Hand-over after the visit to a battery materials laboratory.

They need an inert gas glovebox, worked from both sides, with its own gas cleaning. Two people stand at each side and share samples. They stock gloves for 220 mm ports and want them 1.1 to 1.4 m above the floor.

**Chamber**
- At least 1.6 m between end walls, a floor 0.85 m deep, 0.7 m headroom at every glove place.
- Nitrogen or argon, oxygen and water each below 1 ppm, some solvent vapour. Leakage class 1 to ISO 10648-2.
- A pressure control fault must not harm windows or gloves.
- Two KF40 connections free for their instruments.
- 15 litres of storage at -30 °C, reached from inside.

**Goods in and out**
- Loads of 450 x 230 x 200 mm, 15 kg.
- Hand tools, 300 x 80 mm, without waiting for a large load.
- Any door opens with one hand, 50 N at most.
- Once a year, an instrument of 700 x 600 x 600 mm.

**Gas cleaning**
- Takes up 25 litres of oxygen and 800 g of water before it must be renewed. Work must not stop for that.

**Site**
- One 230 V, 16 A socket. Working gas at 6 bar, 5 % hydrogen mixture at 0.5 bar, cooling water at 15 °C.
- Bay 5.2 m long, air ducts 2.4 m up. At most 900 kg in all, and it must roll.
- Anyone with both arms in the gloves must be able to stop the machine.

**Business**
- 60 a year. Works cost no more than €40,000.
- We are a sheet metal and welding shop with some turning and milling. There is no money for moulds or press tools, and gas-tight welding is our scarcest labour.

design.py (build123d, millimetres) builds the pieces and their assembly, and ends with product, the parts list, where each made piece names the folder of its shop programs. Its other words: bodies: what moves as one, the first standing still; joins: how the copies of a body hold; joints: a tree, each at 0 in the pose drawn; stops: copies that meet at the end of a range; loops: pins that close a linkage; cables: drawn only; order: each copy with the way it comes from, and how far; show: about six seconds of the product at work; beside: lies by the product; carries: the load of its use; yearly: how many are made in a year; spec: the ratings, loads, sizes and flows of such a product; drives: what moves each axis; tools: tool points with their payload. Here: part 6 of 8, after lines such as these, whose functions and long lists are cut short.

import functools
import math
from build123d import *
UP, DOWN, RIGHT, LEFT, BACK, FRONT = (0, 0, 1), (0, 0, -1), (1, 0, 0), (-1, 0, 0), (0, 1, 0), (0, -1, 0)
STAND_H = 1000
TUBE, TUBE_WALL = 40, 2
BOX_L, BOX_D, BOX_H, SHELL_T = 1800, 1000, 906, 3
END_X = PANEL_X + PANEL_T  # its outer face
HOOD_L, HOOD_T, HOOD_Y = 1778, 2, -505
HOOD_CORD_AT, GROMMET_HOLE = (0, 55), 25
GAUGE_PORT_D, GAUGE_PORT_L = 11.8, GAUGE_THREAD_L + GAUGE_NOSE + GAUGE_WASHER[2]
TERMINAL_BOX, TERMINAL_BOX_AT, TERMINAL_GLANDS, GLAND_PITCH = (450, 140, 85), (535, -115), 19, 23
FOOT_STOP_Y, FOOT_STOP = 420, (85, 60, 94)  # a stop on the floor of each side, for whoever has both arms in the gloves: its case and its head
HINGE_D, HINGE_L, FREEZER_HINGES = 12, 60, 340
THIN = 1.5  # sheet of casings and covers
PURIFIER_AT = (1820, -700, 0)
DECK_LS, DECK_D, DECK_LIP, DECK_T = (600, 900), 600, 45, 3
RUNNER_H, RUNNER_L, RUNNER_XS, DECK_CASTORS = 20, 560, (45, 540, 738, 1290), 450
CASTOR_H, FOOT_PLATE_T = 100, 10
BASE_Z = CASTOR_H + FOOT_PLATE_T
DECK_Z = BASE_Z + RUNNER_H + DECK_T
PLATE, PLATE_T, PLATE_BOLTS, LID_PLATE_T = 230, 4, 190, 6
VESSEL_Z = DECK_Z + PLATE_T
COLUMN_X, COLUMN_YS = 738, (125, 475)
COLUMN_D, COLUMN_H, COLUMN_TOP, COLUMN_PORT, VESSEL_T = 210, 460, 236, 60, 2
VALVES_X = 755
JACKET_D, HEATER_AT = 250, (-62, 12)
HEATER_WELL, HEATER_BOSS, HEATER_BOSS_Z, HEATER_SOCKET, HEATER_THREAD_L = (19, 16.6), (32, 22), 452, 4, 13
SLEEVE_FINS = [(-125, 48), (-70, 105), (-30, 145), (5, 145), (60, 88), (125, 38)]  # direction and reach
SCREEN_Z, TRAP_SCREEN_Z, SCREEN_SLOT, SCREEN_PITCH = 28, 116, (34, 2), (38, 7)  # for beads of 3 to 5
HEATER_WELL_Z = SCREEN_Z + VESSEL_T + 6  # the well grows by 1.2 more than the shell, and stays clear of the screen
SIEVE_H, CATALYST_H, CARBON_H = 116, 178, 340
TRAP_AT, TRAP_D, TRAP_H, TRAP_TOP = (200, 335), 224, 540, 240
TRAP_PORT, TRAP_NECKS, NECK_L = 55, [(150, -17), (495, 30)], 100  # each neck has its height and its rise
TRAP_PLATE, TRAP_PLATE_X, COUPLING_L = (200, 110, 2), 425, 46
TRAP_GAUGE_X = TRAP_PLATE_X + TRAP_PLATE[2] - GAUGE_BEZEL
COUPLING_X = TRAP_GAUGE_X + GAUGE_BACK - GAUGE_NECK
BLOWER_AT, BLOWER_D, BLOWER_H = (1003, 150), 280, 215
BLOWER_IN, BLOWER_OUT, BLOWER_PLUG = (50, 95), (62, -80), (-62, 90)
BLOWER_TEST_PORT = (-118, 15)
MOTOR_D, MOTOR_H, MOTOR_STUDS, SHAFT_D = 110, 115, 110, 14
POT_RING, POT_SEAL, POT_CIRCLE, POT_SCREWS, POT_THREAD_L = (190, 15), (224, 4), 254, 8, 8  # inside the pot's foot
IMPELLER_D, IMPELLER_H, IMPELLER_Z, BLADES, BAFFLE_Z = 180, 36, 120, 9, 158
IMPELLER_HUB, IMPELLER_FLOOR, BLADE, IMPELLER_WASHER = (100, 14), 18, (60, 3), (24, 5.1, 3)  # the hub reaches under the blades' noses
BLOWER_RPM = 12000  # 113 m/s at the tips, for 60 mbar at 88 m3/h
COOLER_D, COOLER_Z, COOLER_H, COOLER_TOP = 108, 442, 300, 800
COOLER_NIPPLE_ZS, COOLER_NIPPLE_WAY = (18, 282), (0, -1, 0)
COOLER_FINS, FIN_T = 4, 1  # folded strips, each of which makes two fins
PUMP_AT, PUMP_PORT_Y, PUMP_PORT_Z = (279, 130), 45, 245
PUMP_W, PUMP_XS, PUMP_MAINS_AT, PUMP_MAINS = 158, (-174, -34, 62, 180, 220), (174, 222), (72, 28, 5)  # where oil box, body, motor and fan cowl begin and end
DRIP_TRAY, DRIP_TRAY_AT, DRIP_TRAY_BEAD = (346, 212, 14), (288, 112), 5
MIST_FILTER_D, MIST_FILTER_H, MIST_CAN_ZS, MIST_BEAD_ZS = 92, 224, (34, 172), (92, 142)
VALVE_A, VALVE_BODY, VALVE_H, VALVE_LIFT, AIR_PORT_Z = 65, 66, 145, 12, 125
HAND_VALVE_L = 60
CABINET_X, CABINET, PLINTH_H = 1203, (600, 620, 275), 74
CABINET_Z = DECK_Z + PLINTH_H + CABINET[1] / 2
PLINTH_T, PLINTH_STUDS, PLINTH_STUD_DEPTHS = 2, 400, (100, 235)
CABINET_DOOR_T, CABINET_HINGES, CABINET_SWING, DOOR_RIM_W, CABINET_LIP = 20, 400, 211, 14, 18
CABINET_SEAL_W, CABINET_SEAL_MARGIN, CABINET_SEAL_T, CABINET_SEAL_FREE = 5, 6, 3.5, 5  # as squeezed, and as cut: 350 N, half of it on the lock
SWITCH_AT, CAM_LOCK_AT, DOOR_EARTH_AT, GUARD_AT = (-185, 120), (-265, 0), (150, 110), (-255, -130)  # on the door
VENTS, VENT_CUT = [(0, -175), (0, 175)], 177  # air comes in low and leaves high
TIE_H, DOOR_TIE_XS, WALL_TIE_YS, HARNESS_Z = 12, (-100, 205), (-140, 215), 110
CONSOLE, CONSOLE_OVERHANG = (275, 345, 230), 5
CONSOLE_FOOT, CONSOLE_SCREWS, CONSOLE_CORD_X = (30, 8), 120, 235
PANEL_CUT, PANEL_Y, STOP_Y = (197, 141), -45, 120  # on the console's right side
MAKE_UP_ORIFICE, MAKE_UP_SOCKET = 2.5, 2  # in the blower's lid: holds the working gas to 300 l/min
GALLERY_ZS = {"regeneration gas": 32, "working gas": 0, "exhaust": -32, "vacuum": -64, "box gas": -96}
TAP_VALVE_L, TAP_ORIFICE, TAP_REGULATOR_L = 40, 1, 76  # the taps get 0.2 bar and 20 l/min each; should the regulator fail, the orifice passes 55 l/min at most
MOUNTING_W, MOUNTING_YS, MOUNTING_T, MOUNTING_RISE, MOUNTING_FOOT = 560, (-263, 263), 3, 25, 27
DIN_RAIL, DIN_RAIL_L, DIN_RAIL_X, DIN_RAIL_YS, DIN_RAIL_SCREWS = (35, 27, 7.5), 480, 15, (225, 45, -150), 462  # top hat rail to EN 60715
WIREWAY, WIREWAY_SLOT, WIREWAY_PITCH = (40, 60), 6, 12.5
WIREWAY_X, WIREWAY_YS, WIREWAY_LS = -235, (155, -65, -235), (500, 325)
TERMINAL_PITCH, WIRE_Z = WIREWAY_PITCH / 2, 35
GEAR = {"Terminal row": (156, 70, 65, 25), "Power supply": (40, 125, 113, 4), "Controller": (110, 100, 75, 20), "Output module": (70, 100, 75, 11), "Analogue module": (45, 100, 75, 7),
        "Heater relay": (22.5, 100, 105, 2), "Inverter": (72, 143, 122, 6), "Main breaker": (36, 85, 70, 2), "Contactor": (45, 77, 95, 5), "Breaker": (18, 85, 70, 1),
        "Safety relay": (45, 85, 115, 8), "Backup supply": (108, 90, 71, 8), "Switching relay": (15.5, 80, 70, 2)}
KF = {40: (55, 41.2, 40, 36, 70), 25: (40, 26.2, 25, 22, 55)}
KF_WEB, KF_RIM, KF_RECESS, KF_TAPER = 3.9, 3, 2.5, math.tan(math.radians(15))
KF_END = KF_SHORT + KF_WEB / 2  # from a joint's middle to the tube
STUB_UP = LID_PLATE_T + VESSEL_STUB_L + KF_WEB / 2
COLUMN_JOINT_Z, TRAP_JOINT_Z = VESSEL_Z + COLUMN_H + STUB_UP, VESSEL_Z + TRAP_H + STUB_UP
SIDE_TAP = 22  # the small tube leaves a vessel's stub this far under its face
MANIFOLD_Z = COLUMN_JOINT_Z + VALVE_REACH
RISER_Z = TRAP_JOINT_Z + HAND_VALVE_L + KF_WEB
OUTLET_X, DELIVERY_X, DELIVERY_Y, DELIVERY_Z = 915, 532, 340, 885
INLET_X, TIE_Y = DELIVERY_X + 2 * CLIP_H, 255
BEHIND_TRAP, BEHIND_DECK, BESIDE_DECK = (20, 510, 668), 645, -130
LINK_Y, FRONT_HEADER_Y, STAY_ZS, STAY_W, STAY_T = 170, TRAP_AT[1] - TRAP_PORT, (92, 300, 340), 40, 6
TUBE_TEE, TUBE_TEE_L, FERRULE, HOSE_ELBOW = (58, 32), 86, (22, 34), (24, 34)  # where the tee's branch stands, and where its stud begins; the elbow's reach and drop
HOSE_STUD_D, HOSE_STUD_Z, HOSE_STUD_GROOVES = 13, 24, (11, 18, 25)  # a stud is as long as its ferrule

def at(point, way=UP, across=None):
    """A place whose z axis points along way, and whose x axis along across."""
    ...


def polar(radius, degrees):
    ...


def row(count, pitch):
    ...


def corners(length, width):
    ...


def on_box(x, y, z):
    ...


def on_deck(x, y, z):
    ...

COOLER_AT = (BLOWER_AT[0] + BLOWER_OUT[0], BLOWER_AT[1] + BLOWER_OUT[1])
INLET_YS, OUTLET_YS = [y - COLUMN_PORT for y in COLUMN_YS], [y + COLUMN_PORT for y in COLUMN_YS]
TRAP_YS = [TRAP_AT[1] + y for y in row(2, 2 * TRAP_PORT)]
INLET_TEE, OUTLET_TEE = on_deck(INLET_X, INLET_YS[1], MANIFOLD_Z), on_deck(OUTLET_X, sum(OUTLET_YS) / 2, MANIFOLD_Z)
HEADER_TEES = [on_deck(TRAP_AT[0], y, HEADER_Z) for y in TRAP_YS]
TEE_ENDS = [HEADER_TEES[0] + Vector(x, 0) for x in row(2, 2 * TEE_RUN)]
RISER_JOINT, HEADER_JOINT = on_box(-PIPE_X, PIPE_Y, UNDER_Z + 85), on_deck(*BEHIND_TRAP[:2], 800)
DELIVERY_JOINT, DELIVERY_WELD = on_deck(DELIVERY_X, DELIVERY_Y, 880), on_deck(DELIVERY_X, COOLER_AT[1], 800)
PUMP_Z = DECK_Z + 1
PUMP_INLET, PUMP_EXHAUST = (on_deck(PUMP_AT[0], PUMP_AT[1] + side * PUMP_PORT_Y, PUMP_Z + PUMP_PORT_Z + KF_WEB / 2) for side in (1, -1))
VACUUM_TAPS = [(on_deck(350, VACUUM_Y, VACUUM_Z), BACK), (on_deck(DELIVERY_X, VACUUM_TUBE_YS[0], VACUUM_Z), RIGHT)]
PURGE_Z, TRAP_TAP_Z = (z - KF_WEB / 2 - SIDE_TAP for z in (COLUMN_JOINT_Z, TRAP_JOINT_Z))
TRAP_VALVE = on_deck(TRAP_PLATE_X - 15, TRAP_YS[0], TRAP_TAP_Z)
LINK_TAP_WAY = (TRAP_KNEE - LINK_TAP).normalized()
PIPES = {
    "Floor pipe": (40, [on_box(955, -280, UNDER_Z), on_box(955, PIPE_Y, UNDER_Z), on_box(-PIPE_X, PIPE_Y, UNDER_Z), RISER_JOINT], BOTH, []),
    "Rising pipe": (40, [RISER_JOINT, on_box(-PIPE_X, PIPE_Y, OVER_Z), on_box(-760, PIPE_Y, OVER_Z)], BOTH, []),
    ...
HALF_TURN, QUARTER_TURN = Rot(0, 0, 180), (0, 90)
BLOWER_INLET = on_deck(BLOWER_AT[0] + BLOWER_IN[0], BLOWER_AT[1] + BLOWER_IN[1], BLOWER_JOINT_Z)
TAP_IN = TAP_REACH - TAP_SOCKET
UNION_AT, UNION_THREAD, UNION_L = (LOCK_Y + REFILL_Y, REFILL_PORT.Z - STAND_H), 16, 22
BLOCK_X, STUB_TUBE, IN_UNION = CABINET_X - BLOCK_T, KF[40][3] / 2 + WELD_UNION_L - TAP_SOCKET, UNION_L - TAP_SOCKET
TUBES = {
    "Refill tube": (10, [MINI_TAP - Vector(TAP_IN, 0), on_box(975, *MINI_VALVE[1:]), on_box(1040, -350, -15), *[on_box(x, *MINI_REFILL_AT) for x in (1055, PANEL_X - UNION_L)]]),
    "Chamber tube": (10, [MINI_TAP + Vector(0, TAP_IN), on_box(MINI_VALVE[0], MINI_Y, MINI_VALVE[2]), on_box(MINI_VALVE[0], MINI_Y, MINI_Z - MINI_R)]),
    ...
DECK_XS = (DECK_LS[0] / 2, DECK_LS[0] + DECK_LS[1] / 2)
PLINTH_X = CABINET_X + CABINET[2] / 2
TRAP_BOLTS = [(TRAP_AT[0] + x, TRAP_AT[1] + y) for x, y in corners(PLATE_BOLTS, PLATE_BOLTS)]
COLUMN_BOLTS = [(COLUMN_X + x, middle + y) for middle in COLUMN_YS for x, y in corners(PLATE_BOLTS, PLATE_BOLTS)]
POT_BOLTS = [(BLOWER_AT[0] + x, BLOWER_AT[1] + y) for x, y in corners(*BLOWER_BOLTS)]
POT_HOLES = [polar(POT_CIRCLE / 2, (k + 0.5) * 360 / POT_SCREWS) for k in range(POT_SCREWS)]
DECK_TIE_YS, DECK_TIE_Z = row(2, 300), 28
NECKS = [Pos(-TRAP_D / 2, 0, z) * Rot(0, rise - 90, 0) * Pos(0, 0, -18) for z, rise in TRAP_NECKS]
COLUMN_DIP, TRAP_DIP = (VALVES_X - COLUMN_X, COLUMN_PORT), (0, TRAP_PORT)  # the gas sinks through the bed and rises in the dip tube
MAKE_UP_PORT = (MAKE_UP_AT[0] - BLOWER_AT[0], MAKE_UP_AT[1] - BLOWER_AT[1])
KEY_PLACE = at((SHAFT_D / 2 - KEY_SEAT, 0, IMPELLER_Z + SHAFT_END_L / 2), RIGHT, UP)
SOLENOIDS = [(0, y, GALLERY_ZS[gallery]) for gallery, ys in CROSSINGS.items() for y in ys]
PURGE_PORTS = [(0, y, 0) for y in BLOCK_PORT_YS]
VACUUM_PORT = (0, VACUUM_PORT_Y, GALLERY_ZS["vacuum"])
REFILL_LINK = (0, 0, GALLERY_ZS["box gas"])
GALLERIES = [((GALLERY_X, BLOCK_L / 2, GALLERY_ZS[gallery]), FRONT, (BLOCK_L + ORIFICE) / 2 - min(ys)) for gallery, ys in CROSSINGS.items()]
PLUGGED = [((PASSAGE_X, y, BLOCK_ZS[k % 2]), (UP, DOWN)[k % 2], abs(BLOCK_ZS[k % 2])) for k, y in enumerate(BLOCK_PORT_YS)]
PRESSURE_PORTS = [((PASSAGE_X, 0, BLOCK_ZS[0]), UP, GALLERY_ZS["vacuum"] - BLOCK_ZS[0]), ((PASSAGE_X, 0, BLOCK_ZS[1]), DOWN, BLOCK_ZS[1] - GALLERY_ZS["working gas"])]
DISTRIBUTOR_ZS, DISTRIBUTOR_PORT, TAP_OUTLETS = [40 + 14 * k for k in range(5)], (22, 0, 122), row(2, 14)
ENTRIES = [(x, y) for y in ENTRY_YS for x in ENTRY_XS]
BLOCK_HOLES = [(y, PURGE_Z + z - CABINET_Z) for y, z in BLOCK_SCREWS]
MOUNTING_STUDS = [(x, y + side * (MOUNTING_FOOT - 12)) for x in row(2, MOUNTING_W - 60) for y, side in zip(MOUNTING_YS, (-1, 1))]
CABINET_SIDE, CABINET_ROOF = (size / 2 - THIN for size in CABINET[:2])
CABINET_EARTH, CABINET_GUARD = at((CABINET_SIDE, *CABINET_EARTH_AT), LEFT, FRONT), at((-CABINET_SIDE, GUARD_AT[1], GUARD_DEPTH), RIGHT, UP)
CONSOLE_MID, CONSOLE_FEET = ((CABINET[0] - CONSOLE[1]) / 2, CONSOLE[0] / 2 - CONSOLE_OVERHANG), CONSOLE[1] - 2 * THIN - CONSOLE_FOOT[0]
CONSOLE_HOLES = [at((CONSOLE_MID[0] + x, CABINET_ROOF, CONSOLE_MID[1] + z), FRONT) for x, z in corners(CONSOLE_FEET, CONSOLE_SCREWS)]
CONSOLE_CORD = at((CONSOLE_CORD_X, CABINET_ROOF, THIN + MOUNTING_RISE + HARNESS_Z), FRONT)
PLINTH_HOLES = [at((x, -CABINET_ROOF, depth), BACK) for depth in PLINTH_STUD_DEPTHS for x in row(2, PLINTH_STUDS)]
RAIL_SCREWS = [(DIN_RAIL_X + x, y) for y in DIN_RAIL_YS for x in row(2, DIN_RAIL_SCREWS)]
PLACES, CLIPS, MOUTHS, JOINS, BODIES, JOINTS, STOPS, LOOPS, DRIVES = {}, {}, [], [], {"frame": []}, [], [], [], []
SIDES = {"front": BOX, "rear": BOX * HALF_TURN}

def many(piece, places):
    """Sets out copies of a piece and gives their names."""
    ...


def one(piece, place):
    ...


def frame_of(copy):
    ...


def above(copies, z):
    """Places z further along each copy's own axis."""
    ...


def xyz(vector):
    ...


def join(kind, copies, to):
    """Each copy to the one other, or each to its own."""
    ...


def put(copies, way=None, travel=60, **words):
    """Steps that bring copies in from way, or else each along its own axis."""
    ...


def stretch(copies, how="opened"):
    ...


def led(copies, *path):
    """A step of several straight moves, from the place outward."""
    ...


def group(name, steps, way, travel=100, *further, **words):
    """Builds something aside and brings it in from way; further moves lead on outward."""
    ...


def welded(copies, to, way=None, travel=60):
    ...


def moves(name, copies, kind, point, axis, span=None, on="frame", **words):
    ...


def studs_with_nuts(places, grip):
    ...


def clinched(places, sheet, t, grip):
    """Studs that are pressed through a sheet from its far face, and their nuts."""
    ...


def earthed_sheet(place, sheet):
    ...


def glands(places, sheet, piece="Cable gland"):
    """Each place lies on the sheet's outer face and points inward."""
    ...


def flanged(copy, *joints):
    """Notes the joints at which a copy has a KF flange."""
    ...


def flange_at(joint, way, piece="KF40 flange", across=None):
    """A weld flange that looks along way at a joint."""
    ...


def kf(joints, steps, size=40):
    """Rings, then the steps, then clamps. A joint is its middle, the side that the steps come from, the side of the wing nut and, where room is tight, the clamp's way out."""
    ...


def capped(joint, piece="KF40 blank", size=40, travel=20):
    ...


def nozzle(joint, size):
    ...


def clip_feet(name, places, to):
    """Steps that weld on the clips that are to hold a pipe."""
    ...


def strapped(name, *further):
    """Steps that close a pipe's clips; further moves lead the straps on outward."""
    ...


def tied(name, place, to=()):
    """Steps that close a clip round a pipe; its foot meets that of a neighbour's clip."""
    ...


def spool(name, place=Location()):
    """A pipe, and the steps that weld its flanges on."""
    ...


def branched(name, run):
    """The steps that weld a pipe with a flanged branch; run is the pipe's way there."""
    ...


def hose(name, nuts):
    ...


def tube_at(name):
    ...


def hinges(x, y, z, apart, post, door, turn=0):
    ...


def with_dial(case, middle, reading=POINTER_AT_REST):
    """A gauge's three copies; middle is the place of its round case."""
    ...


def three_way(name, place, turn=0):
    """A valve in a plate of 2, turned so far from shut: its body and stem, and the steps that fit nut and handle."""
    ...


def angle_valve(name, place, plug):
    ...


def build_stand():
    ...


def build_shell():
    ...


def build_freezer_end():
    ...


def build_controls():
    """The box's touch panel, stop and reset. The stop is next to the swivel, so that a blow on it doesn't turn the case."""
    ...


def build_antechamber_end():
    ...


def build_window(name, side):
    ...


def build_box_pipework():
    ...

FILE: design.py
def build_trolley():
    decks = [one(piece, at(on_deck(x, DECK_D / 2, DECK_Z), DOWN)) for piece, x in zip(("Pump deck", "Column deck"), DECK_XS)]
    runners = many("Runner", [at(on_deck(x, DECK_D / 2, BASE_Z + RUNNER_H / 2), BACK) for x in RUNNER_XS])
    plates = many("Foot plate", [Pos(on_deck(x, DECK_D / 2 + y, CASTOR_H)) for y in row(2, DECK_CASTORS) for x in RUNNER_XS])
    ties = many("Screw M8x20", [at(on_deck(DECK_LS[0] + DECK_T, DECK_D / 2 + y, DECK_Z - DECK_TIE_Z), RIGHT) for y in DECK_TIE_YS])
    nuts = many("Nut M8", [place * at((0, 0, 0), DOWN) for place in above(ties, -2 * DECK_T)])
    stay = one("Pipe stay", Pos(PURIFIER_AT))
    plinth = one("Plinth", at(on_deck(PLINTH_X, DECK_D / 2, DECK_Z + PLINTH_H), DOWN))
    studs = many("Clinch stud", [CABINET_BACK * hole * Pos(0, 0, -THIN - PLINTH_T) for hole in PLINTH_HOLES])
    join("press", studs, plinth)
    join("weld", plinth, decks[1])
    clips = [step for name, y in (("Link pipe", LINK_Y), ("Front header", FRONT_HEADER_Y)) for step in clip_feet(name, [Pos(on_deck(BESIDE_DECK, y, STAY_ZS[-1]))], stay)]
    return (put(decks[0]) + put(decks[1], RIGHT) + put(ties, travel=30) + put(nuts, travel=20) + welded(runners, [decks[0]] * 2 + [decks[1]] * 2, DOWN) + welded(plates, runners * 2, DOWN)
            + group("plinth", put(plinth) + put(studs, DOWN, 20), UP) + welded(stay, decks[0], LEFT) + clips + put(many("Castor", above(plates, 0)), DOWN))


def vessel(kind, foot, height, dip, screen_z, *layers):
    """Gives the shell of a column or the trap, and the steps that weld, fill and close it. Each layer is a piece and its height."""
    base, shell, top = one("Vessel base", foot * Pos(0, 0, -PLATE_T)), one(f"{kind} shell", foot), one(f"{kind} top", foot * Pos(0, 0, height))
    grid, tube = one(f"{kind} screen", foot * Pos(0, 0, screen_z)), one(f"{kind} dip tube", foot * Pos(*dip, screen_z))
    stubs = [flange_at(foot.position + Vector(dip[0], y, height + STUB_UP), UP, "Trap stub" if kind == "Trap" else "Vessel stub", FRONT) for y in row(2, 2 * dip[1])]
    unions = many("Weld union", [place * at((0, KF[40][3] / 2, 0), BACK) for place in above(stubs, -SIDE_TAP)])
    join("weld", [grid, tube], [shell, top])
    steps = put(grid) + welded(tube, grid)
    under, rise, closing = grid, VESSEL_T, []
    if kind == "Column":
        sleeve = one("Heater sleeve", above(grid, rise)[0] * Pos(*HEATER_AT))
        fins = [one(f"Heater fin {reach}", above(sleeve, 0)[0] * Rot(0, 0, angle)) for angle, reach in SLEEVE_FINS]
        fin_steps = [step for fin in fins for step in welded(fin, sleeve, frame_of(fin).x_dir)]  # in turn, each on its open side
        well, cap = (one(piece, foot * Pos(*HEATER_AT, HEATER_WELL_Z)) for piece in ("Heater well", "Heater well cap"))
        boss = one("Heater boss", foot * Pos(*HEATER_AT, HEATER_BOSS_Z))
        join("rests", sleeve, grid)
        join("weld", boss, top)
        steps, closing = steps + group(sleeve.lower(), put(sleeve) + fin_steps, UP, height), group(well.lower(), put(well) + welded(cap, well, DOWN) + welded(boss, well), UP, height)
    steps += put(shell, DOWN, height) + welded(base, shell, DOWN)
    for piece, depth in layers:
        layer = one(piece, above(under, rise)[0])
        join("rests", layer, under)
        steps, under, rise = steps + put(layer, travel=height), layer, depth
    return shell, steps + closing + welded(top, shell) + welded(stubs, [top, tube]) + welded(unions, stubs)

def build_vessels():
    steps = []
    for k, y in enumerate(COLUMN_YS):
        foot = Pos(on_deck(COLUMN_X, y, VESSEL_Z))
        _, welding = vessel("Column", foot, COLUMN_H, COLUMN_DIP, SCREEN_Z, ("Sieve bed", SIEVE_H), ("Catalyst bed", CATALYST_H), ("Sieve bed", SIEVE_H))
        heater = one("Column heater", foot * Pos(*HEATER_AT, HEATER_BOSS_Z + HEATER_BOSS[1]))
        steps += group(f"column {k + 1}", welding + put(heater, travel=COLUMN_H) + stretch(one("Column jacket", foot), "wound"), UP)
    foot = Pos(on_deck(*TRAP_AT, VESSEL_Z))
    shell, welding = vessel("Trap", foot, TRAP_H, TRAP_DIP, TRAP_SCREEN_Z)
    necks = many("Trap neck", [foot * neck for neck in NECKS])
    mouths = [(place.position, Plane(place).z_dir, BACK) for place in above(necks, NECK_L + KF_END)]
    carbon = one("Carbon bed", foot)
    join("rests", carbon, "Trap screen-1")
    steps += group("trap", welding + welded(necks, shell) + welded([flange_at(*mouth[:2]) for mouth in mouths], necks)
                   + capped(mouths[0]) + stretch(carbon, "poured") + capped(mouths[1]), UP)

    foot = Pos(on_deck(*BLOWER_AT, VESSEL_Z))
    base, pot, lid = one("Blower base", foot * Pos(0, 0, -PLATE_T)), one("Blower pot", foot), one("Blower lid", foot * Pos(0, 0, BLOWER_H))
    studs, nuts = studs_with_nuts([foot * Pos(spot) for spot in corners(MOTOR_STUDS, MOTOR_STUDS)], 4)
    motor, shaft, impeller = one("Blower motor", foot), one("Blower shaft", foot), one("Impeller", foot * Pos(0, 0, IMPELLER_Z))
    key, washer = one("Shaft key", foot * KEY_PLACE), one("Impeller washer", above(impeller, IMPELLER_FLOOR)[0])
    screw = one("Screw M5x20", above(washer, IMPELLER_WASHER[2])[0])
    flange, seal = one("Blower ring", foot), one("Blower O-ring", foot * Pos(0, 0, 0.3 * POT_SEAL[1]))
    union = one("Weld union", foot * Pos(*MAKE_UP_PORT, BLOWER_H + LID_PLATE_T - MAKE_UP_SOCKET))
    gland = one("Cable gland", foot * at((*BLOWER_PLUG, BAFFLE_Z), UP, BACK))
    baffle, uptake = one("Blower baffle", foot * Pos(0, 0, BAFFLE_Z)), one("Blower uptake", foot * Pos(*BLOWER_OUT, BAFFLE_Z))
    stubs = [flange_at(joint, UP, "KF40 stub") for joint in (BLOWER_INLET, PIPES["Cooler tube"][1][0])]
    moves("blower", [shaft, key, impeller, washer, screw], "hinge", foot.position, UP)
    DRIVES.append({"joint": "blower", "by": [motor, shaft], "rated": 0.31, "peak": 0.47, "speed": 6 * BLOWER_RPM, "brake": False})
    join("weld", baffle, pot)
    join("snap", gland, baffle)
    housing = (put(lid) + welded([*stubs, union], lid) + welded(uptake, stubs[1], DOWN) + welded(baffle, uptake, DOWN) + welded(pot, lid, DOWN, 100) + welded(flange, pot, DOWN)
               + led(gland, (0, 0, -40), -Vector(BLOWER_PLUG), (0, 0, -200)))
    steps += group("blower", put(base) + welded(studs, base) + put([motor, shaft]) + put(nuts, travel=130) + put(key) + put(impeller) + put(washer) + put(screw) + put(seal, travel=200)
                   + group("blower housing", housing, UP, 200) + put(many("Screw M6x10", [foot * at((*spot, -PLATE_T), DOWN) for spot in POT_HOLES]))
                   + put([one(piece, foot * Pos(*spot, BLOWER_H + LID_PLATE_T)) for piece, spot in (("Blower plug", BLOWER_PLUG), ("Screw plug", BLOWER_TEST_PORT))]), UP)
    bolts = TRAP_BOLTS + COLUMN_BOLTS + POT_BOLTS
    return (steps + put(many("Screw M8x20", [Pos(on_deck(x, y, VESSEL_Z)) for x, y in bolts]), travel=30)
            + put(many("Nut M8", [at(on_deck(x, y, DECK_Z - DECK_T), DOWN) for x, y in bolts])))


def build_pump():
    dish = one("Drip tray", Pos(on_deck(*DRIP_TRAY_AT, DECK_Z)))
    place = Pos(on_deck(*PUMP_AT, PUMP_Z))
    pump = [one(piece, place) for piece in ("Pump body", "Pump oil box", "Pump motor", "Pump cover")]
    pump.append(one("Pump plug", place * at((PUMP_MAINS_AT[0] + PUMP_MAINS[0] / 4, PUMP_MAINS[2] - PUMP_W / 2, PUMP_MAINS_AT[1]), FRONT)))
    ducts = [one("Long duct", at(on_deck(545, 345, DECK_Z), UP, BACK)), one("Short duct", Pos(on_deck(372, 283, DECK_Z)))]
    flanged(pump[0], PUMP_INLET, PUMP_EXHAUST)
    join("rests", [dish, pump[0]], ["Pump deck-1", dish])
    join("glue", ducts, "Pump deck-1")
    line, line_steps = spool("Vacuum pipe")
    nipples = [one(piece, at(point + Vector(way) * KF[25][2] / 2, way, UP)) for piece, (point, way) in zip(("Hose nipple", "Tube tee"), VACUUM_TAPS)]
    ferrules = many("Hose ferrule", [above(nipples[0], HOSE_STUD_Z)[0], above(nipples[1], TUBE_TEE[0])[0] * at((TUBE_TEE[1], 0, 0), RIGHT)])
    join("crimp", ferrules, nipples)
    over_oil_box = (-70, 0, 12)
    steps = put(dish) + put(ducts) + put(pump, UP) + capped((PUMP_EXHAUST, UP, LEFT, over_oil_box), "Mist filter", 25)
    vent = PUMP_EXHAUST + Vector(0, 0, MIST_FILTER_H + KF_WEB)
    flanged("Mist filter-1", vent)
    return (steps + kf([(vent, UP, (2, -1, 0))], [], 25)
            + kf([(PUMP_INLET, UP, LEFT, over_oil_box)], group("vacuum pipe", line_steps + welded(nipples, line) + put(ferrules, travel=40), UP), 25)
            + nozzle((PIPES["Vacuum pipe"][1][-1], BACK, UP), 25))


BLOCK = Pos(on_deck(BLOCK_X, DECK_D / 2, PURGE_Z))


def build_valve_block():
    """Gives the unions of the purge, vacuum and make-up tubes, and the steps that fit the block."""
    manifold = one("Valve block", BLOCK)
    facing = lambda drillings: [BLOCK * at(mouth, -Vector(way), LEFT) for mouth, way, _ in drillings]
    regeneration, gas, exhaust, *blind = facing(GALLERIES)
    unions = many("Tube union", [BLOCK * at(mouth, LEFT) for mouth in [*PURGE_PORTS, VACUUM_PORT]] + facing(PRESSURE_PORTS[::-1]))
    fittings = [*many("Safety valve", facing(PLUGGED[::2])), *many("Screw plug", facing(PLUGGED[1::2])), *many("Gallery plug", [*blind, BLOCK * at(REFILL_LINK, LEFT)]),
                *many("Block solenoid", [BLOCK * at(mouth, LEFT) for mouth in SOLENOIDS]), one("Gas distributor", gas), one("Flow restrictor", regeneration), one("Check valve", exhaust)]
    tap_valve = one("Tap valve", gas * at(DISTRIBUTOR_PORT, RIGHT, UP))
    return unions[:6], group("valve block", put(manifold) + put(unions) + put(fittings) + put(tap_valve) + put(many("Tap regulator", above(tap_valve, TAP_VALVE_L))), RIGHT, 80)


def build_purifier_pipework():
    steps = []
    for k in (0, 1):
        for kind, y, way in (("inlet", INLET_YS[k], LEFT), ("outlet", OUTLET_YS[k], RIGHT)):
            joint = on_deck(VALVES_X, y, COLUMN_JOINT_Z)
            steps += kf([(joint, UP, LEFT)], put(angle_valve(f"column {k + 1} {kind}", at(joint, UP, way) * Pos(0, 0, KF_WEB / 2), RIGHT)))
    mirrored = Pos(on_deck(0, DECK_D / 2, PURGE_Z)) * Rot(180, 0, 0) * Pos(-on_deck(0, DECK_D / 2, PURGE_Z))
    purges = [one(name, turn * Pos(TUBES[name][1][0])) for name, turn in
              (("Outer purge tube", Location()), ("Inner purge tube", Location()), ("Inner purge tube", mirrored), ("Outer purge tube", mirrored))]
    unions, block_steps = build_valve_block()
    vacuum, make_up = tube_at("Vacuum tube"), tube_at("Make-up tube")
    join("crimp", [*purges, vacuum, make_up] * 2, [*unions, *[f"Weld union-{k + 2}" for k in range(4)], "Tube tee-1", "Weld union-8"])  # cutting rings
    steps += put([*purges, vacuum], RIGHT, 20) + block_steps + put(make_up, UP, 30)

    core, core_steps = spool("Cooler tube")
    foot = Pos(on_deck(*COOLER_AT, COOLER_Z))
    shell, ends = one("Cooler shell", foot), many("Cooler end", [foot * at((0, 0, 0), DOWN), foot * Pos(0, 0, COOLER_H)])
    nipples = many("Hose nipple", [foot * at((0, 0, z), COOLER_NIPPLE_WAY) * Pos(0, 0, COOLER_D / 2) for z in COOLER_NIPPLE_ZS])
    fins = many("Cooler fin", [foot * Rot(0, 0, 360 / COOLER_FINS * k) for k in range(COOLER_FINS)])
    join("weld", ends, core)
    join("glue", fins, core)
    clips = many("Hose clip", above(nipples, 28))
    join("clamp", clips, nipples)
    steps += kf([(PIPES["Cooler tube"][1][0], UP, LEFT, (-100, 0, 0))],
                group("cooler", put(shell) + welded(ends, shell) + welded(nipples, shell) + put(core, travel=400) + core_steps[1:] + put(fins, travel=400) + put(clips), UP))

    steps += kf([(PIPES["Outlet manifold"][1][k], RIGHT, FRONT) for k in (0, -1)], group("outlet manifold", branched("Outlet manifold", BACK), RIGHT, 30)) + hose("Blower hose", (FRONT, RIGHT))
    inlet, inlet_steps = spool("Inlet manifold")
    elbow, elbow_steps = spool("Inlet elbow")
    branch = one("Branch", at(INLET_TEE, FRONT, RIGHT))
    inlet_steps += welded(branch, inlet) + welded(elbow, branch, FRONT) + elbow_steps[1:] + tied("Inlet elbow", at(on_deck(INLET_X, TIE_Y, MANIFOLD_Z), BACK, LEFT))
    steps += kf([(PIPES[name][1][0], LEFT, FRONT, (0, -130, 0)) for name in ("Inlet manifold", "Inlet elbow")], group("inlet manifold", inlet_steps, LEFT, 10, (0, 0, 300)))
    delivery, delivery_steps = spool("Delivery pipe")
    bend, bend_steps = spool("Delivery bend")
    delivery_steps += welded(bend, delivery, DOWN) + bend_steps[1:] + tied("Delivery bend", at(on_deck(DELIVERY_X, TIE_Y, MANIFOLD_Z), BACK, RIGHT), CLIPS["Inlet elbow"])
    steps += kf([(PIPES["Cooler tube"][1][1], UP, LEFT)], group("delivery pipe", delivery_steps, UP, 300))
    link, link_steps = spool("Link pipe")
    link_steps += welded("Trap riser-1", link, LINK_TAP_WAY)
    return steps + kf([(DELIVERY_JOINT, UP, BACK)], group("link pipe", link_steps, UP, 12, (-30, 0, 0), (0, 0, 250))) + strapped("Link pipe")


def build_trap_panel():
    """After the carbon is changed, the valve pumps the trap down and refills it with the box's gas; the gauge shows how far."""
    tubes = [tube_at("Trap tube"), tube_at("Gauge tube")]
    valve, stem, handle_steps = three_way("trap purge valve", at(TRAP_VALVE, RIGHT, UP))
    case, coupling = (one(piece, at(on_deck(x, TRAP_YS[1], TRAP_TAP_Z), RIGHT)) for piece, x in (("Panel gauge", TRAP_GAUGE_X), ("Gauge coupling", COUPLING_X)))
    riser, elbow = tube_at("Trap riser"), one("Hose elbow", at(TRAP_VALVE - Vector(0, 0, TAP_IN), DOWN, LEFT))
    join("crimp", [*tubes, *tubes, riser, elbow], [valve, coupling, "Weld union-6", "Weld union-7", valve, valve])  # cutting rings
    return (put(tubes, RIGHT) + put([valve, stem, coupling]) + put(one("Trap valve plate", at(on_deck(TRAP_PLATE_X, TRAP_AT[1], TRAP_TAP_Z), RIGHT))) + handle_steps
            + put(many("Gauge washer", above(coupling, -GAUGE_PORT_L))) + put(with_dial(case, above(case, 0)[0])) + put(elbow, travel=20))


def build_trap_headers():
    """The box's gas passes the trap by its two valves, or goes round it by the third."""
    steps = []
    for name, y in zip(("front", "rear"), TRAP_YS):
        joint = on_deck(TRAP_AT[0], y, TRAP_JOINT_Z)
        steps += kf([(joint, UP, LEFT)], put(hand_valve(f"{name} trap valve", at(joint, UP, FRONT) * Pos(0, 0, (HAND_VALVE_L + KF_WEB) / 2))))
    tops = [on_deck(TRAP_AT[0], y, RISER_Z) for y in TRAP_YS]
    (header, header_steps), (elbow, elbow_steps) = spool("Rear header"), spool("Bypass elbow")
    branch = one("Branch", at(HEADER_TEES[1], BACK, UP))
    header_steps += welded(branch, header) + welded(elbow, branch, BACK) + elbow_steps[1:]
    steps += kf([(tops[1], UP, LEFT), (HEADER_JOINT, UP, LEFT)], group("rear header", header_steps, UP))
    steps += kf([(tops[0], UP, LEFT)], group("trap tee", branched("Trap tee", RIGHT), UP))
    steps += kf([(TEE_ENDS[0], LEFT, UP)], group("front header", spool("Front header")[1], LEFT)) + strapped("Front header")
    steps += kf([(TEE_ENDS[1], RIGHT, UP)], put(hand_valve("trap bypass", at(TEE_ENDS[1], RIGHT, FRONT) * Pos(0, 0, (HAND_VALVE_L + KF_WEB) / 2))))
    return steps + hose("Bypass hose", (UP, UP))


def hand_valve(name, place):
    valve, lever = one("Hand valve", place), one("Hand valve lever", place)
    flanged(valve, *[(place * Pos(0, 0, z)).position for z in row(2, HAND_VALVE_L + KF_WEB)])
    moves(name, lever, "hinge", place.position, Plane(place).x_dir, QUARTER_TURN, holds_by=[valve, lever])
    return [valve, lever]


CABINET_BACK = at(on_deck(CABINET_X, DECK_D / 2, CABINET_Z), RIGHT)
CABINET_FACE = CABINET_BACK * Pos(0, 0, CABINET[2] + CABINET_SEAL_T + CABINET_DOOR_T)
MOUNTING = CABINET_BACK * Pos(0, 0, THIN + MOUNTING_RISE)
# From left to right on each rail; a number is a gap
RAIL_ROWS = [[6, "Backup supply", 8, "Safety relay", 7.5, "Terminal row"],
             [25, "Power supply", 15, "Controller", "Output module", "Analogue module", 12, "Heater relay", 10, "Heater relay", 10, "Inverter"],
             [4, "Main breaker", 2, "Contactor", 2, *["Breaker"] * 7, *["Switching relay"] * 2, 2, "Contactor", 6.5, "Terminal row"]]


def build_mounting_plate():
    plate = one("Mounting plate", MOUNTING)
    rails = many("DIN rail", [MOUNTING * Pos(DIN_RAIL_X, y) for y in DIN_RAIL_YS])
    ducts = [one(f"{size} wireway", MOUNTING * Pos(WIREWAY_X, y)) for size, y in zip(("Long", "Long", "Short"), WIREWAY_YS)]
    upright = one("Upright wireway", MOUNTING * Pos(WIREWAY_X - WIREWAY[0] / 2, WIREWAY_YS[-1] - WIREWAY[0] / 2) * Rot(0, 0, 90))
    join("glue", [*ducts, upright], plate)
    steps = put(plate) + put(rails) + put(many("Screw M6x10", [MOUNTING * Pos(x, y, 1) for x, y in RAIL_SCREWS])) + put(upright) + put(ducts)
    for rail, items in zip(rails, RAIL_ROWS):
        x = -DIN_RAIL_L / 2
        for item in items:
            if item in GEAR:
                device = one(item, above(rail, 0)[0] * Pos(x + GEAR[item][0] / 2, 0))
                join("snap", device, rail)
                steps += put(device, travel=150)
            x += GEAR[item][0] if item in GEAR else item
    return group("mounting plate", steps, RIGHT, CABINET[2] + 50)


def cable_ties(places, sheet):
    ties = many("Cable tie", places)
    join("glue", ties, sheet)
    return put(ties, travel=20)


def build_console():
    """The touch panel and the stop button, in a case on the cabinet."""
    floor = Pos((CABINET_BACK * Pos(CONSOLE_MID[0], CABINET[1] / 2, CONSOLE_MID[1])).position)
    case, feet = one("Console", floor * at((0, 0, CONSOLE[2]), DOWN)), many("Console foot", [floor * Pos(0, y) for y in row(2, CONSOLE_FEET)])
    panel, button = (one(piece, floor * at((CONSOLE[0] / 2, y, CONSOLE[2] / 2), RIGHT)) for piece, y in (("Touch panel", PANEL_Y), ("Stop button", STOP_Y)))
    nut = one("Panel nut", above(button, -THIN)[0] * Rot(180, 0, 0))
    screws = many("Screw M6x10", [CABINET_BACK * hole for hole in CONSOLE_HOLES])
    join("snap", panel, case)
    return (group("console", put(case) + welded(feet, case, DOWN) + put([panel, button]) + led(nut, (-60, 0, 0), (0, 0, -CONSOLE[2])), UP)
            + led(screws, (0, 0, -28), (0, -CABINET_LIP, 0), (CABINET[2], 0, 0)))


def build_cabinet_door(door, barrels, pivot):
    face, inside = CABINET_FACE, lambda spot, across: CABINET_FACE * at((*spot, -THIN), DOWN, across)
    rim, seal = one("Door rim", face * Pos(0, 0, -CABINET_DOOR_T)), one("Cabinet seal", face * at((0, 0, -CABINET_DOOR_T), DOWN))
    vents = [one(piece, face * Pos(spot)) for piece, spot in zip(("Filter fan", "Outlet filter"), VENTS)]
    switch, knob = (one(piece, face * Pos(SWITCH_AT)) for piece in ("Main switch", "Main switch knob"))
    lock, cam, tongue = (one(piece, face * Pos(CAM_LOCK_AT)) for piece in ("Cam lock", "Cam lock grip", "Cam lock tongue"))
    stud, nut = clinched([inside(GUARD_AT, LEFT)], door, THIN, 2)
    join("snap", vents, door)
    join("glue", seal, rim)
    steps = (put(door) + welded(rim, door, LEFT) + put(barrels, BACK) + earthed_sheet(inside(DOOR_EARTH_AT, FRONT), door) + stud + put(one("Guard magnet", inside(GUARD_AT, LEFT))) + put(nut)
             + put(seal) + put([vents[0], switch, knob, lock, cam], travel=100) + put(many("Panel nut", [inside(spot, RIGHT) for spot in (SWITCH_AT, CAM_LOCK_AT)]))
             + cable_ties([inside((x, 0), RIGHT) for x in DOOR_TIE_XS], door))
    hung = led(tongue, (-10, 0, 0), frame_of(vents[1]).origin - frame_of(lock).origin, (100, 0, 0)) + put(vents[1], travel=100)  # the tongue is fitted when the door hangs
    moves("cabinet door", [copy for step in steps + hung for copy in step["put"] if copy not in (knob, cam, tongue)], "hinge", pivot, UP, (0, CABINET_SWING), after={"cabinet lock": 90}, lifts_off=True)
    moves("cabinet lock", [cam, tongue], "hinge", frame_of(lock).origin, RIGHT, QUARTER_TURN, on="cabinet door", holds_by=[lock, cam])
    moves("main switch", knob, "hinge", frame_of(switch).origin, RIGHT, QUARTER_TURN, on="cabinet door", holds_by=[switch, knob])
    return group("cabinet door", steps, UP, 35, (150, 0, 0)) + hung


def build_cabinet():
    back = CABINET_BACK
    case, door = one("Cabinet", back), one("Cabinet door", CABINET_FACE * Rot(0, 180, 0))
    roof, floor = (one(piece, back * at((0, side * CABINET[1] / 2, 0), (0, -side, 0), (side, 0, 0))) for piece, side in (("Cabinet roof", 1), ("Cabinet floor", -1)))
    pins, barrels = hinges(*on_deck(CABINET_X + CABINET[2], DECK_D + HINGE_D / 2, CABINET_Z), CABINET_HINGES, case, door)
    blower, pump, trunk, mains, *high, controls, heaters = (back * Pos(spot) for spot in ENTRIES)
    grommets = many("Grommet", [*high, back * CONSOLE_CORD * Pos(0, 0, -THIN)])
    studs, plate_nuts = clinched([back * Pos(x, y, THIN) for x, y in MOUNTING_STUDS], case, THIN, MOUNTING_T)
    guard_stud, guard_nut = clinched([back * CABINET_GUARD], case, THIN, 2)
    return (group("cabinet", put(case) + welded(roof, case, UP) + welded(floor, case, DOWN) + studs + guard_stud + put(pins, BACK) + earthed_sheet(back * CABINET_EARTH, case), UP, 15, (100, 0, 0))
            + put(many("Flange nut M6", [back * hole for hole in PLINTH_HOLES]), travel=20)
            + glands([blower, pump, mains, controls], case) + glands([trunk], case, "Twin gland") + glands([heaters], case, "Heater gland")
            + put(grommets[:-1], LEFT, 20) + put(many("Screw M6x10", [back * Pos(x, y, THIN) for x, y in BLOCK_HOLES]))
            + build_mounting_plate() + put(plate_nuts, travel=CABINET[2]) + put(grommets[-1], UP, 20) + build_console() + put(one("Guard switch", back * CABINET_GUARD), travel=20) + put(guard_nut)
            + cable_ties([back * at((CABINET_SIDE, y, CONSOLE_CORD.position.Z), LEFT) for y in WALL_TIE_YS], case) + build_cabinet_door(door, barrels, frame_of(pins[0]).origin))


ORDER = build_stand() + build_shell() + build_freezer_end() + build_antechamber_end() + [step for name, side in SIDES.items() for step in build_window(name, side)] + build_box_pipework() + build_controls()
ORDER += group("purifier", build_trolley() + build_pump() + build_vessels() + build_trap_panel() + build_purifier_pipework() + build_trap_headers() + build_cabinet(), RIGHT, 300)
ON_FLOOR = [one("Foot switch", Pos(390, -400, 0)), *many("Foot stop", [side * Pos(0, -FOOT_STOP_Y, -STAND_H) for side in SIDES.values()]), one("Mains plug", at(on_deck(1380, 760, 18.5), RIGHT))]
ORDER += hose("Supply hose", (UP, FRONT)) + hose("Return hose", (RIGHT, BACK)) + put(ON_FLOOR, UP)


# ---- Cables and soft hoses

BLACK, CORD, AIR, BRAID, EARTH = "black rubber", "grey plastic", "#1a6fd0 plastic", "#cfd3d8 plastic", "green plastic"
POWER, CONTROL = "black plastic", "#1c3f94 plastic"
CORD_GRIP, LUG_MOUTH, STRIPPED = (0, -32, 8), (22, 0, 3), 15
POWER_GLAND, SIGNAL_GLAND, VALVE_SLOTS, CONTROL_SLOT, TAP_SLOT, HEATER_SLOTS = 4, 5, range(-6, 3), 3, 4, (5, 6)
BLOWER_SLOT, PUMP_SLOT, POWER_SLOTS, SIGNAL_SLOTS, MAINS_SLOTS = -4, -3, (-2, -1, 0), (1, 2, 3, 4), (5, 6)
HARNESS_X, LOOP_X, LOOP_Y = CABINET_SIDE - TIE_H, 250, -250


def cable(d, finish, *points, radius=10, on="frame", runs=0):
    """Straight from corner to corner, bent to a radius of so many diameters. Its first runs move with the body that it is on."""
    spots, through = [Vector(p) for p in points], []
    for k, (a, b) in enumerate(zip(spots, spots[1:])):
        way = (b - a).normalized()
        bend = way * radius * d
        middle = [a + bend, b - bend] if (b - a).length > 3 * radius * d else [(a + b) / 2]
        run = [a, middle[-1]] if k == 0 else [middle[0], b] if k == len(spots) - 2 else middle
        through += [[on if k < runs else "frame", xyz(p), xyz(way)] for p in run]
    return {"d": d, "finish": finish, "through": through}


def point_on(copy, x, y, z):
    return frame_of(copy).from_local_coords((x, y, z))


def out_of(copy, z, lead=50):
    """Leaves a copy along its axis."""
    return [point_on(copy, 0, 0, z), point_on(copy, 0, 0, z + lead)]


def by_box(*points):
    return [on_box(*p) for p in points]


def by_deck(*points):
    return [on_deck(*p) for p in points]


def into_terminals(k):
    return [point_on("Terminal box-1", row(TERMINAL_GLANDS, GLAND_PITCH)[k], TERMINAL_BOX[1] / 2 + y, TERMINAL_BOX[2] / 2) for y in (95, 20)]


def box_core(k, trunk, finish):
    """In the terminal box: from the k-th gland through a terminal of its own, and round the row to the cable from the cabinet."""
    start, end = ([point_on("Terminal box-1", row(TERMINAL_GLANDS, GLAND_PITCH)[n], y, TERMINAL_BOX[2] / 2) for y in (TERMINAL_BOX[1] / 2 + 20, turn)] for n, turn in ((k, 55), (trunk, -55)))
    return cable(2.5, finish, *start, *[point_on("Terminal row-1", TERMINAL_PITCH * (k - 10), y, WIRE_Z) for y in (50, -50)], *end[::-1], radius=3)


def from_lamp(k, shift=0):
    """From a window lamp's cord grip up to its hood's grommet."""
    return [point_on(f"Window lamp-{k}", *CORD_GRIP), *[point_on(f"Window hood-{k}", shift, y, z) for y, z in ((HOOD_T + CORD_GRIP[2], -42), (HOOD_CORD_AT[1], -26))]]


def over_rib(x, y):
    return [(x + along, y, BOX_H + rise) for along, rise in ((-100, 5), (-45, TUBE + 10), (45, TUBE + 10), (100, 5))]


def behind_well(k):
    return by_box((END_X + 30, 360 + 6 * k, -60), (END_X + 14, 360 + 6 * k, -290)) + into_terminals(k)


def off_roof(k):
    y = 372 + 8 * k
    return by_box((850, y, BOX_H + 6), (868, y, BOX_H + 50), (END_X + 14, y, BOX_H + 50), (END_X + 14, y, -290)) + into_terminals(6 + k)


def up_leg(k):
    """From the floor, beside the rear right leg, to the last glands."""
    y = 470 + 9 * k
    return [Vector(p) for p in ((740, y, 4), (790, y, 120), (822, y, 260), (822, y, 700))] + into_terminals(16 + k)


def by_plate(*points):
    return [(MOUNTING * Pos(p)).position for p in points]


def terminal(copy, side, shift=0, tier=0):
    """Where a wire enters a device from above (1) or below (-1), on the mounting plate."""
    return Plane(MOUNTING).to_local_coords(point_on(copy, shift, side * GEAR[copy.rpartition("-")[0]][1] / 2, WIRE_Z + tier))


def upper(n):
    """A terminal of the cabinet's upper row, n slots from its middle, on the side of the duct."""
    return "Terminal row-2", -1, n * WIREWAY_PITCH


def lower(n):
    return "Terminal row-3", 1, n * WIREWAY_PITCH


def middle_of(slots):
    return sum(slots) / len(slots)


def jacket_end(copy, side, shift):
    return terminal(copy, -side, shift) - Vector(0, side * STRIPPED)


def cores(of_row, *slots):
    """From the end of a cable's jacket through its terminals."""
    ends = [of_row(n) for n in slots]
    return [cable(3, POWER, *by_plate(jacket_end(*of_row(middle_of(slots))), terminal(copy, -side, shift), terminal(copy, side, shift)), radius=1) for copy, side, shift in ends]


def through_entry(k, across, up):
    """Through the k-th entry, so far off its middle."""
    return [Vector(*ENTRIES[k - 1], z) + Vector(across, up) for z in (-MOUNTING_RISE - 90, WIRE_Z)]


def into_cabinet(k, end, across=0, up=0):
    """Through the k-th entry to a row of terminals."""
    entry, tail = through_entry(k, across, up), jacket_end(*end)
    over = [] if entry[0].Y < 0 else [(along, DIN_RAIL_YS[0] + 73, WIRE_Z) for along in (entry[0].X, tail.X)]
    return by_plate(*entry, *over, tail)


def from_heater(k, shift):
    return [point_on(f"Column heater-{k + 1}", shift, 26, 26), *by_deck((676 + shift, COLUMN_YS[k] + 130, 635), *([] if k else [(590, y, 600 + shift) for y in (330, 615)]), (900, 625 + 8 * k, 660 + shift))]


def to_analogue(across, up):
    """A thermocouple's lead: from the heaters' gland over the duct to its input."""
    (outside, inside), end, over = through_entry(8, across, up), terminal("Analogue module-1", 1, up), Vector(0, 0, WIREWAY[1] + 12 - WIRE_Z)
    return by_plate(outside, inside + over, end + Vector(0, 25) + over, end + Vector(0, 25), end)


def into_wireway(copy, side, shift=0, tier=0):
    """From a terminal through the nearest slot to the middle of the duct."""
    x, y, z = terminal(copy, side, shift, tier)
    x = WIREWAY_X + WIREWAY_PITCH * round((x - WIREWAY_X) / WIREWAY_PITCH)
    return [Vector(x, y, z), Vector(x, min((level for level in WIREWAY_YS if side * (level - y) > 0), key=lambda level: abs(level - y)), z)]

def wire(finish, start, end):
    """From device to device, through the ducts."""
    first, last = into_wireway(*start), into_wireway(*end)
    upright = [] if first[1].Y == last[1].Y else [(WIREWAY_X - WIREWAY[0] / 2, run[1].Y, WIRE_Z) for run in (first, last)]
    return cable(3, finish, *by_plate(*first, *upright, *[spot for spot in last[::-1] if spot != first[1]]), radius=3)


def in_bundle(k, *points):
    """The k-th of four cables that lie together in the ties."""
    aside, out = polar(3.5, 90 * k)
    return by_plate(*[Vector(p) + Vector(aside, aside, out) for p in points])


def off_door(k, d, finish, start, *end):
    """From a device on the door through the door's ties, and in a hanging loop past the hinges to the tie on the wall."""
    x, z = Plane(MOUNTING).to_local_coords(start[-1]).X, Plane(MOUNTING).to_local_coords(CABINET_FACE.position).Z - THIN - TIE_H
    run = in_bundle(k, (x, 0, z), (LOOP_X, 0, z), (LOOP_X, LOOP_Y, z), (HARNESS_X, LOOP_Y, HARNESS_Z), (HARNESS_X, WIREWAY_YS[1], HARNESS_Z))
    return cable(d, finish, *start, *run, *along_wireway(*end), radius=5, on="cabinet door", runs=len(start) + 1)


def off_console(k, finish, start, *end):
    """Down through the cabinet's roof and the upper tie on its wall."""
    run = in_bundle(k, *[(CONSOLE_CORD_X, CABINET_ROOF + y, HARNESS_Z) for y in (70, -35)], *[(HARNESS_X, y, HARNESS_Z) for y in (CABINET_ROOF - 50, into_wireway(*end)[1].Y)])
    return cable(4, finish, *start, *run, *along_wireway(*end), radius=5)


def along_wireway(*end):
    """Into the open end of a duct, and on to a terminal beside it."""
    run = into_wireway(*end)
    return by_plate((HARNESS_X, run[1].Y, WIRE_Z), *run[::-1])


def along_floor(k):
    """The lines keep under the antechambers and the trolley, so that the floor before the outer door is free"""
    start, lane, end = 1190 + 12 * k, 12 * k - 520, PURIFIER_AT[0] + 1120 - 16 * k
    return [Vector(x, y, 7) for x, y in ((start, lane), (end, lane), (end, -45))]


def from_solenoid(k):
    """To the rear of the block; the lowest row's leads pass under it, behind the vacuum tube."""
    start, out = (point_on(f"Block solenoid-{k + 1}", 0, -11, z) for z in (39, 54))
    run = [start, out] + [out + Vector(22, 0, -55)] * (SOLENOIDS[k][2] == GALLERY_ZS["box gas"])
    return [*run, Vector(run[-1].X, on_deck(0, 490, 0).Y, run[-1].Z)]


def into_block(drilling, lead):
    mouth, way, _ = drilling
    return [BLOCK.position + Vector(mouth) - Vector(way) * out for out in (lead, UNION_L)]


def into_distributor(k, rise):
    """Into the k-th outlet, from above or below."""
    mouth = point_on("Gas distributor-1", 22, 0, DISTRIBUTOR_ZS[k])
    return [mouth + Vector(-38, 0, rise), mouth + Vector(-38, 0), mouth]


def into_regulator(k):
    return [point_on("Tap regulator-1", TAP_OUTLETS[k], 0, TAP_REGULATOR_L + z) for z in (90, 0)]


def air_line(k, port):
    """From the k-th column valve, round behind the others to the distributor."""
    lane, rear = port - Vector(90 - 7 * k, 0), Vector(0, on_deck(0, DECK_D + 20 - 7 * k, 0).Y - port.Y)
    return cable(6, AIR, port, lane, lane + rear, port + rear + Vector(300, 0), *into_distributor(k, 130))


def down_to_block(k, x, y):
    return [on_box(x, y, 240), *[Vector(1168 + 5 * k, 11 * k - 216, z) for z in (STAND_H + 80, 7)], *along_floor(k), on_deck(1120 - 16 * k, 650, 400)]


VALVES = [f"Angle valve-{k}" for k in range(2, 6)]
PILOTS = [f"Valve pilot-{k}" for k in range(2, 6)]
PLUG_TIP = (VALVE_BODY / 2 + 76, 0, 16)
PILOT_ROUTES = [[(915, 115, 705), (850, 232, 640), (835, 290, 540), (900, 580, 540), (990, 580, 705), (1060, 466, 705)],
                [(903, 140, 735), (893, 150, 670), (858, 232, 632), (843, 290, 532), (908, 590, 532), (998, 590, 705), (1064, 474, 705)],
                [(960, 480, 705), (1040, 511, 705)], [(960, 530, 705), (1040, 519, 705)]]

# Supplies: mains 230 V 50 Hz 16 A, by plug and cord 3 x 2.5 to the main switch; 24 V DC 5 A from a supply in the cabinet;
# working gas at 6 bar, also for the actuators, and regeneration gas at 0.5 bar, both at the valve block; cooling water 2 l/min.
# Blower 400 W: inverter, screened cable 4 x 1.5, entry 1. Pump 550 W: contactor, cord 3 x 1.5 through the ducts, entry 2.
# Column heaters 2 x 600 W: solid-state relays, one at a time, cables 3 x 1, entry 8. Their thermocouples: screened type K leads of their own,
# through the same gland and unbroken to the analogue module. Cabinet fan 19 W: breaker.
# Pilots of the column valves 4 x 2.5 W: outputs, cables 3 x 0.5, entry 6. Solenoids of the valve block: outputs, entry 5.
# The taps' valve 2.5 W: an output that drops when the box passes +10 mbar, entry 5.
# The box's touch panel, stop and reset: a hybrid cable with 24 V, bus and three pairs, entry 7.
# A power cable 5 x 1.5 and a signal cable 18 x 0.25 run from entry 3 to the terminal box behind the well. From there, each on a live core of its own: lamps 2 x 58 W,
# freezer 250 W and the feedthrough, by cords 3 x 1; the spare lamp is wired through from the front one. The evacuation valve's pilot
# and the refill valve are on outputs, which the controller sets only while both door switches, on two inputs, sense their doors on the seats. Oxygen, moisture, pressure and
# vacuum probes are on analogue inputs, the foot switch on two inputs. The shell is earthed at a stud on the well.
# The switch on the small antechamber's valve is on an input: only while it senses the handle at shut does the controller open the evacuation valve
# or a column's vacuum solenoid. The solenoid that draws off the box's excess gas is not held by it.
# In the cabinet the mains runs through the main switch and the main breaker. Ahead of contactor 1 lie breaker 1 for the 24 V supply and the fan, 5 for the freezer
# and 7 for the lamps. Both are switched from the touch panels: the freezer by the break contact of relay 1, so that it runs whenever there is mains and nobody
# has turned it off, the lamps by the make contact of relay 2. Behind contactor 1 lie breaker 2 for the heaters, 3 inverter, 4 feedthrough and 6 pump, by contactor 2.
# Both stop buttons, both foot stops and the door's guard switch lie in series on the safety relay. It cuts the coil of contactor 1 and the 24 V of the output module,
# on which all 17 valves hang, so that their springs shut them; a further contact tells the controller. It pulls in again only on the reset button.
# All 24 V comes through the backup supply, which holds controller, probes and safety relay (45 W) for 50 minutes without mains. Its contact tells the controller,
# which shuts the valves meanwhile, and then starts pump, blower and pressure control again by itself.
# The cores of one circuit are drawn as one wire
STOP_CIRCUIT, RELAY_TIER = ("Safety relay-1", -1, 12), -14  # the narrow relays have their terminals in two tiers
POWER_WIRES = [
    (("Main breaker-1", -1, 9), ("Contactor-1", -1)), *[(("Main breaker-1", -1, -9), (f"Breaker-{k}", -1)) for k in (1, 5, 7)], *[(("Contactor-1", 1), (f"Breaker-{k}", -1)) for k in (2, 3, 4, 6)],
    (("Breaker-1", 1), ("Power supply-1", -1)), (("Breaker-3", 1), ("Inverter-1", 1)), (("Inverter-1", -1), lower(BLOWER_SLOT)),
    *[(("Breaker-2", 1), (f"Heater relay-{k}", -1)) for k in (1, 2)], *[((f"Heater relay-{k}", 1), upper(HEATER_SLOTS[k - 1])) for k in (1, 2)],
    (("Breaker-4", 1), lower(POWER_SLOTS[0])), (("Breaker-6", 1), ("Contactor-2", 1)), (("Contactor-2", -1), lower(PUMP_SLOT)),
    *[((breaker, 1), (f"Switching relay-{k}", 1, 0, RELAY_TIER)) for k, breaker in ((1, "Breaker-5"), (2, "Breaker-7"))],
    *[((f"Switching relay-{k}", 1), lower(POWER_SLOTS[k])) for k in (1, 2)],
]
CONTROL_WIRES = [
    (("Power supply-1", 1), ("Backup supply-1", -1, -40)), (("Backup supply-1", -1, 40), ("Controller-1", 1)),
    *[(("Backup supply-1", -1), end) for end in (("Controller-1", 1, -15), ("Analogue module-1", 1, -15), ("Safety relay-1", -1, -15))],
    *[(("Safety relay-1", -1), end) for end in (("Contactor-1", 1, -15), ("Output module-1", 1, -28), ("Controller-1", 1, 15))], (STOP_CIRCUIT, upper(CONTROL_SLOT)), (("Controller-1", 1, 45), upper(CONTROL_SLOT)),
    *[(("Controller-1", -1, 12 * k), end) for k, end in enumerate((("Switching relay-1", -1), ("Switching relay-2", -1), ("Contactor-2", 1, 15),
                                                                   ("Heater relay-1", -1, 0, RELAY_TIER), ("Heater relay-2", -1, 0, RELAY_TIER), ("Inverter-1", -1, -25)), -2)],
    *zip((("Controller-1", 1, 30), ("Output module-1", -1), ("Analogue module-1", -1), STOP_CIRCUIT), map(lower, SIGNAL_SLOTS)),
    *[(("Output module-1", 1, 5 * n + 10), upper(n)) for n in (*VALVE_SLOTS, TAP_SLOT)],
]
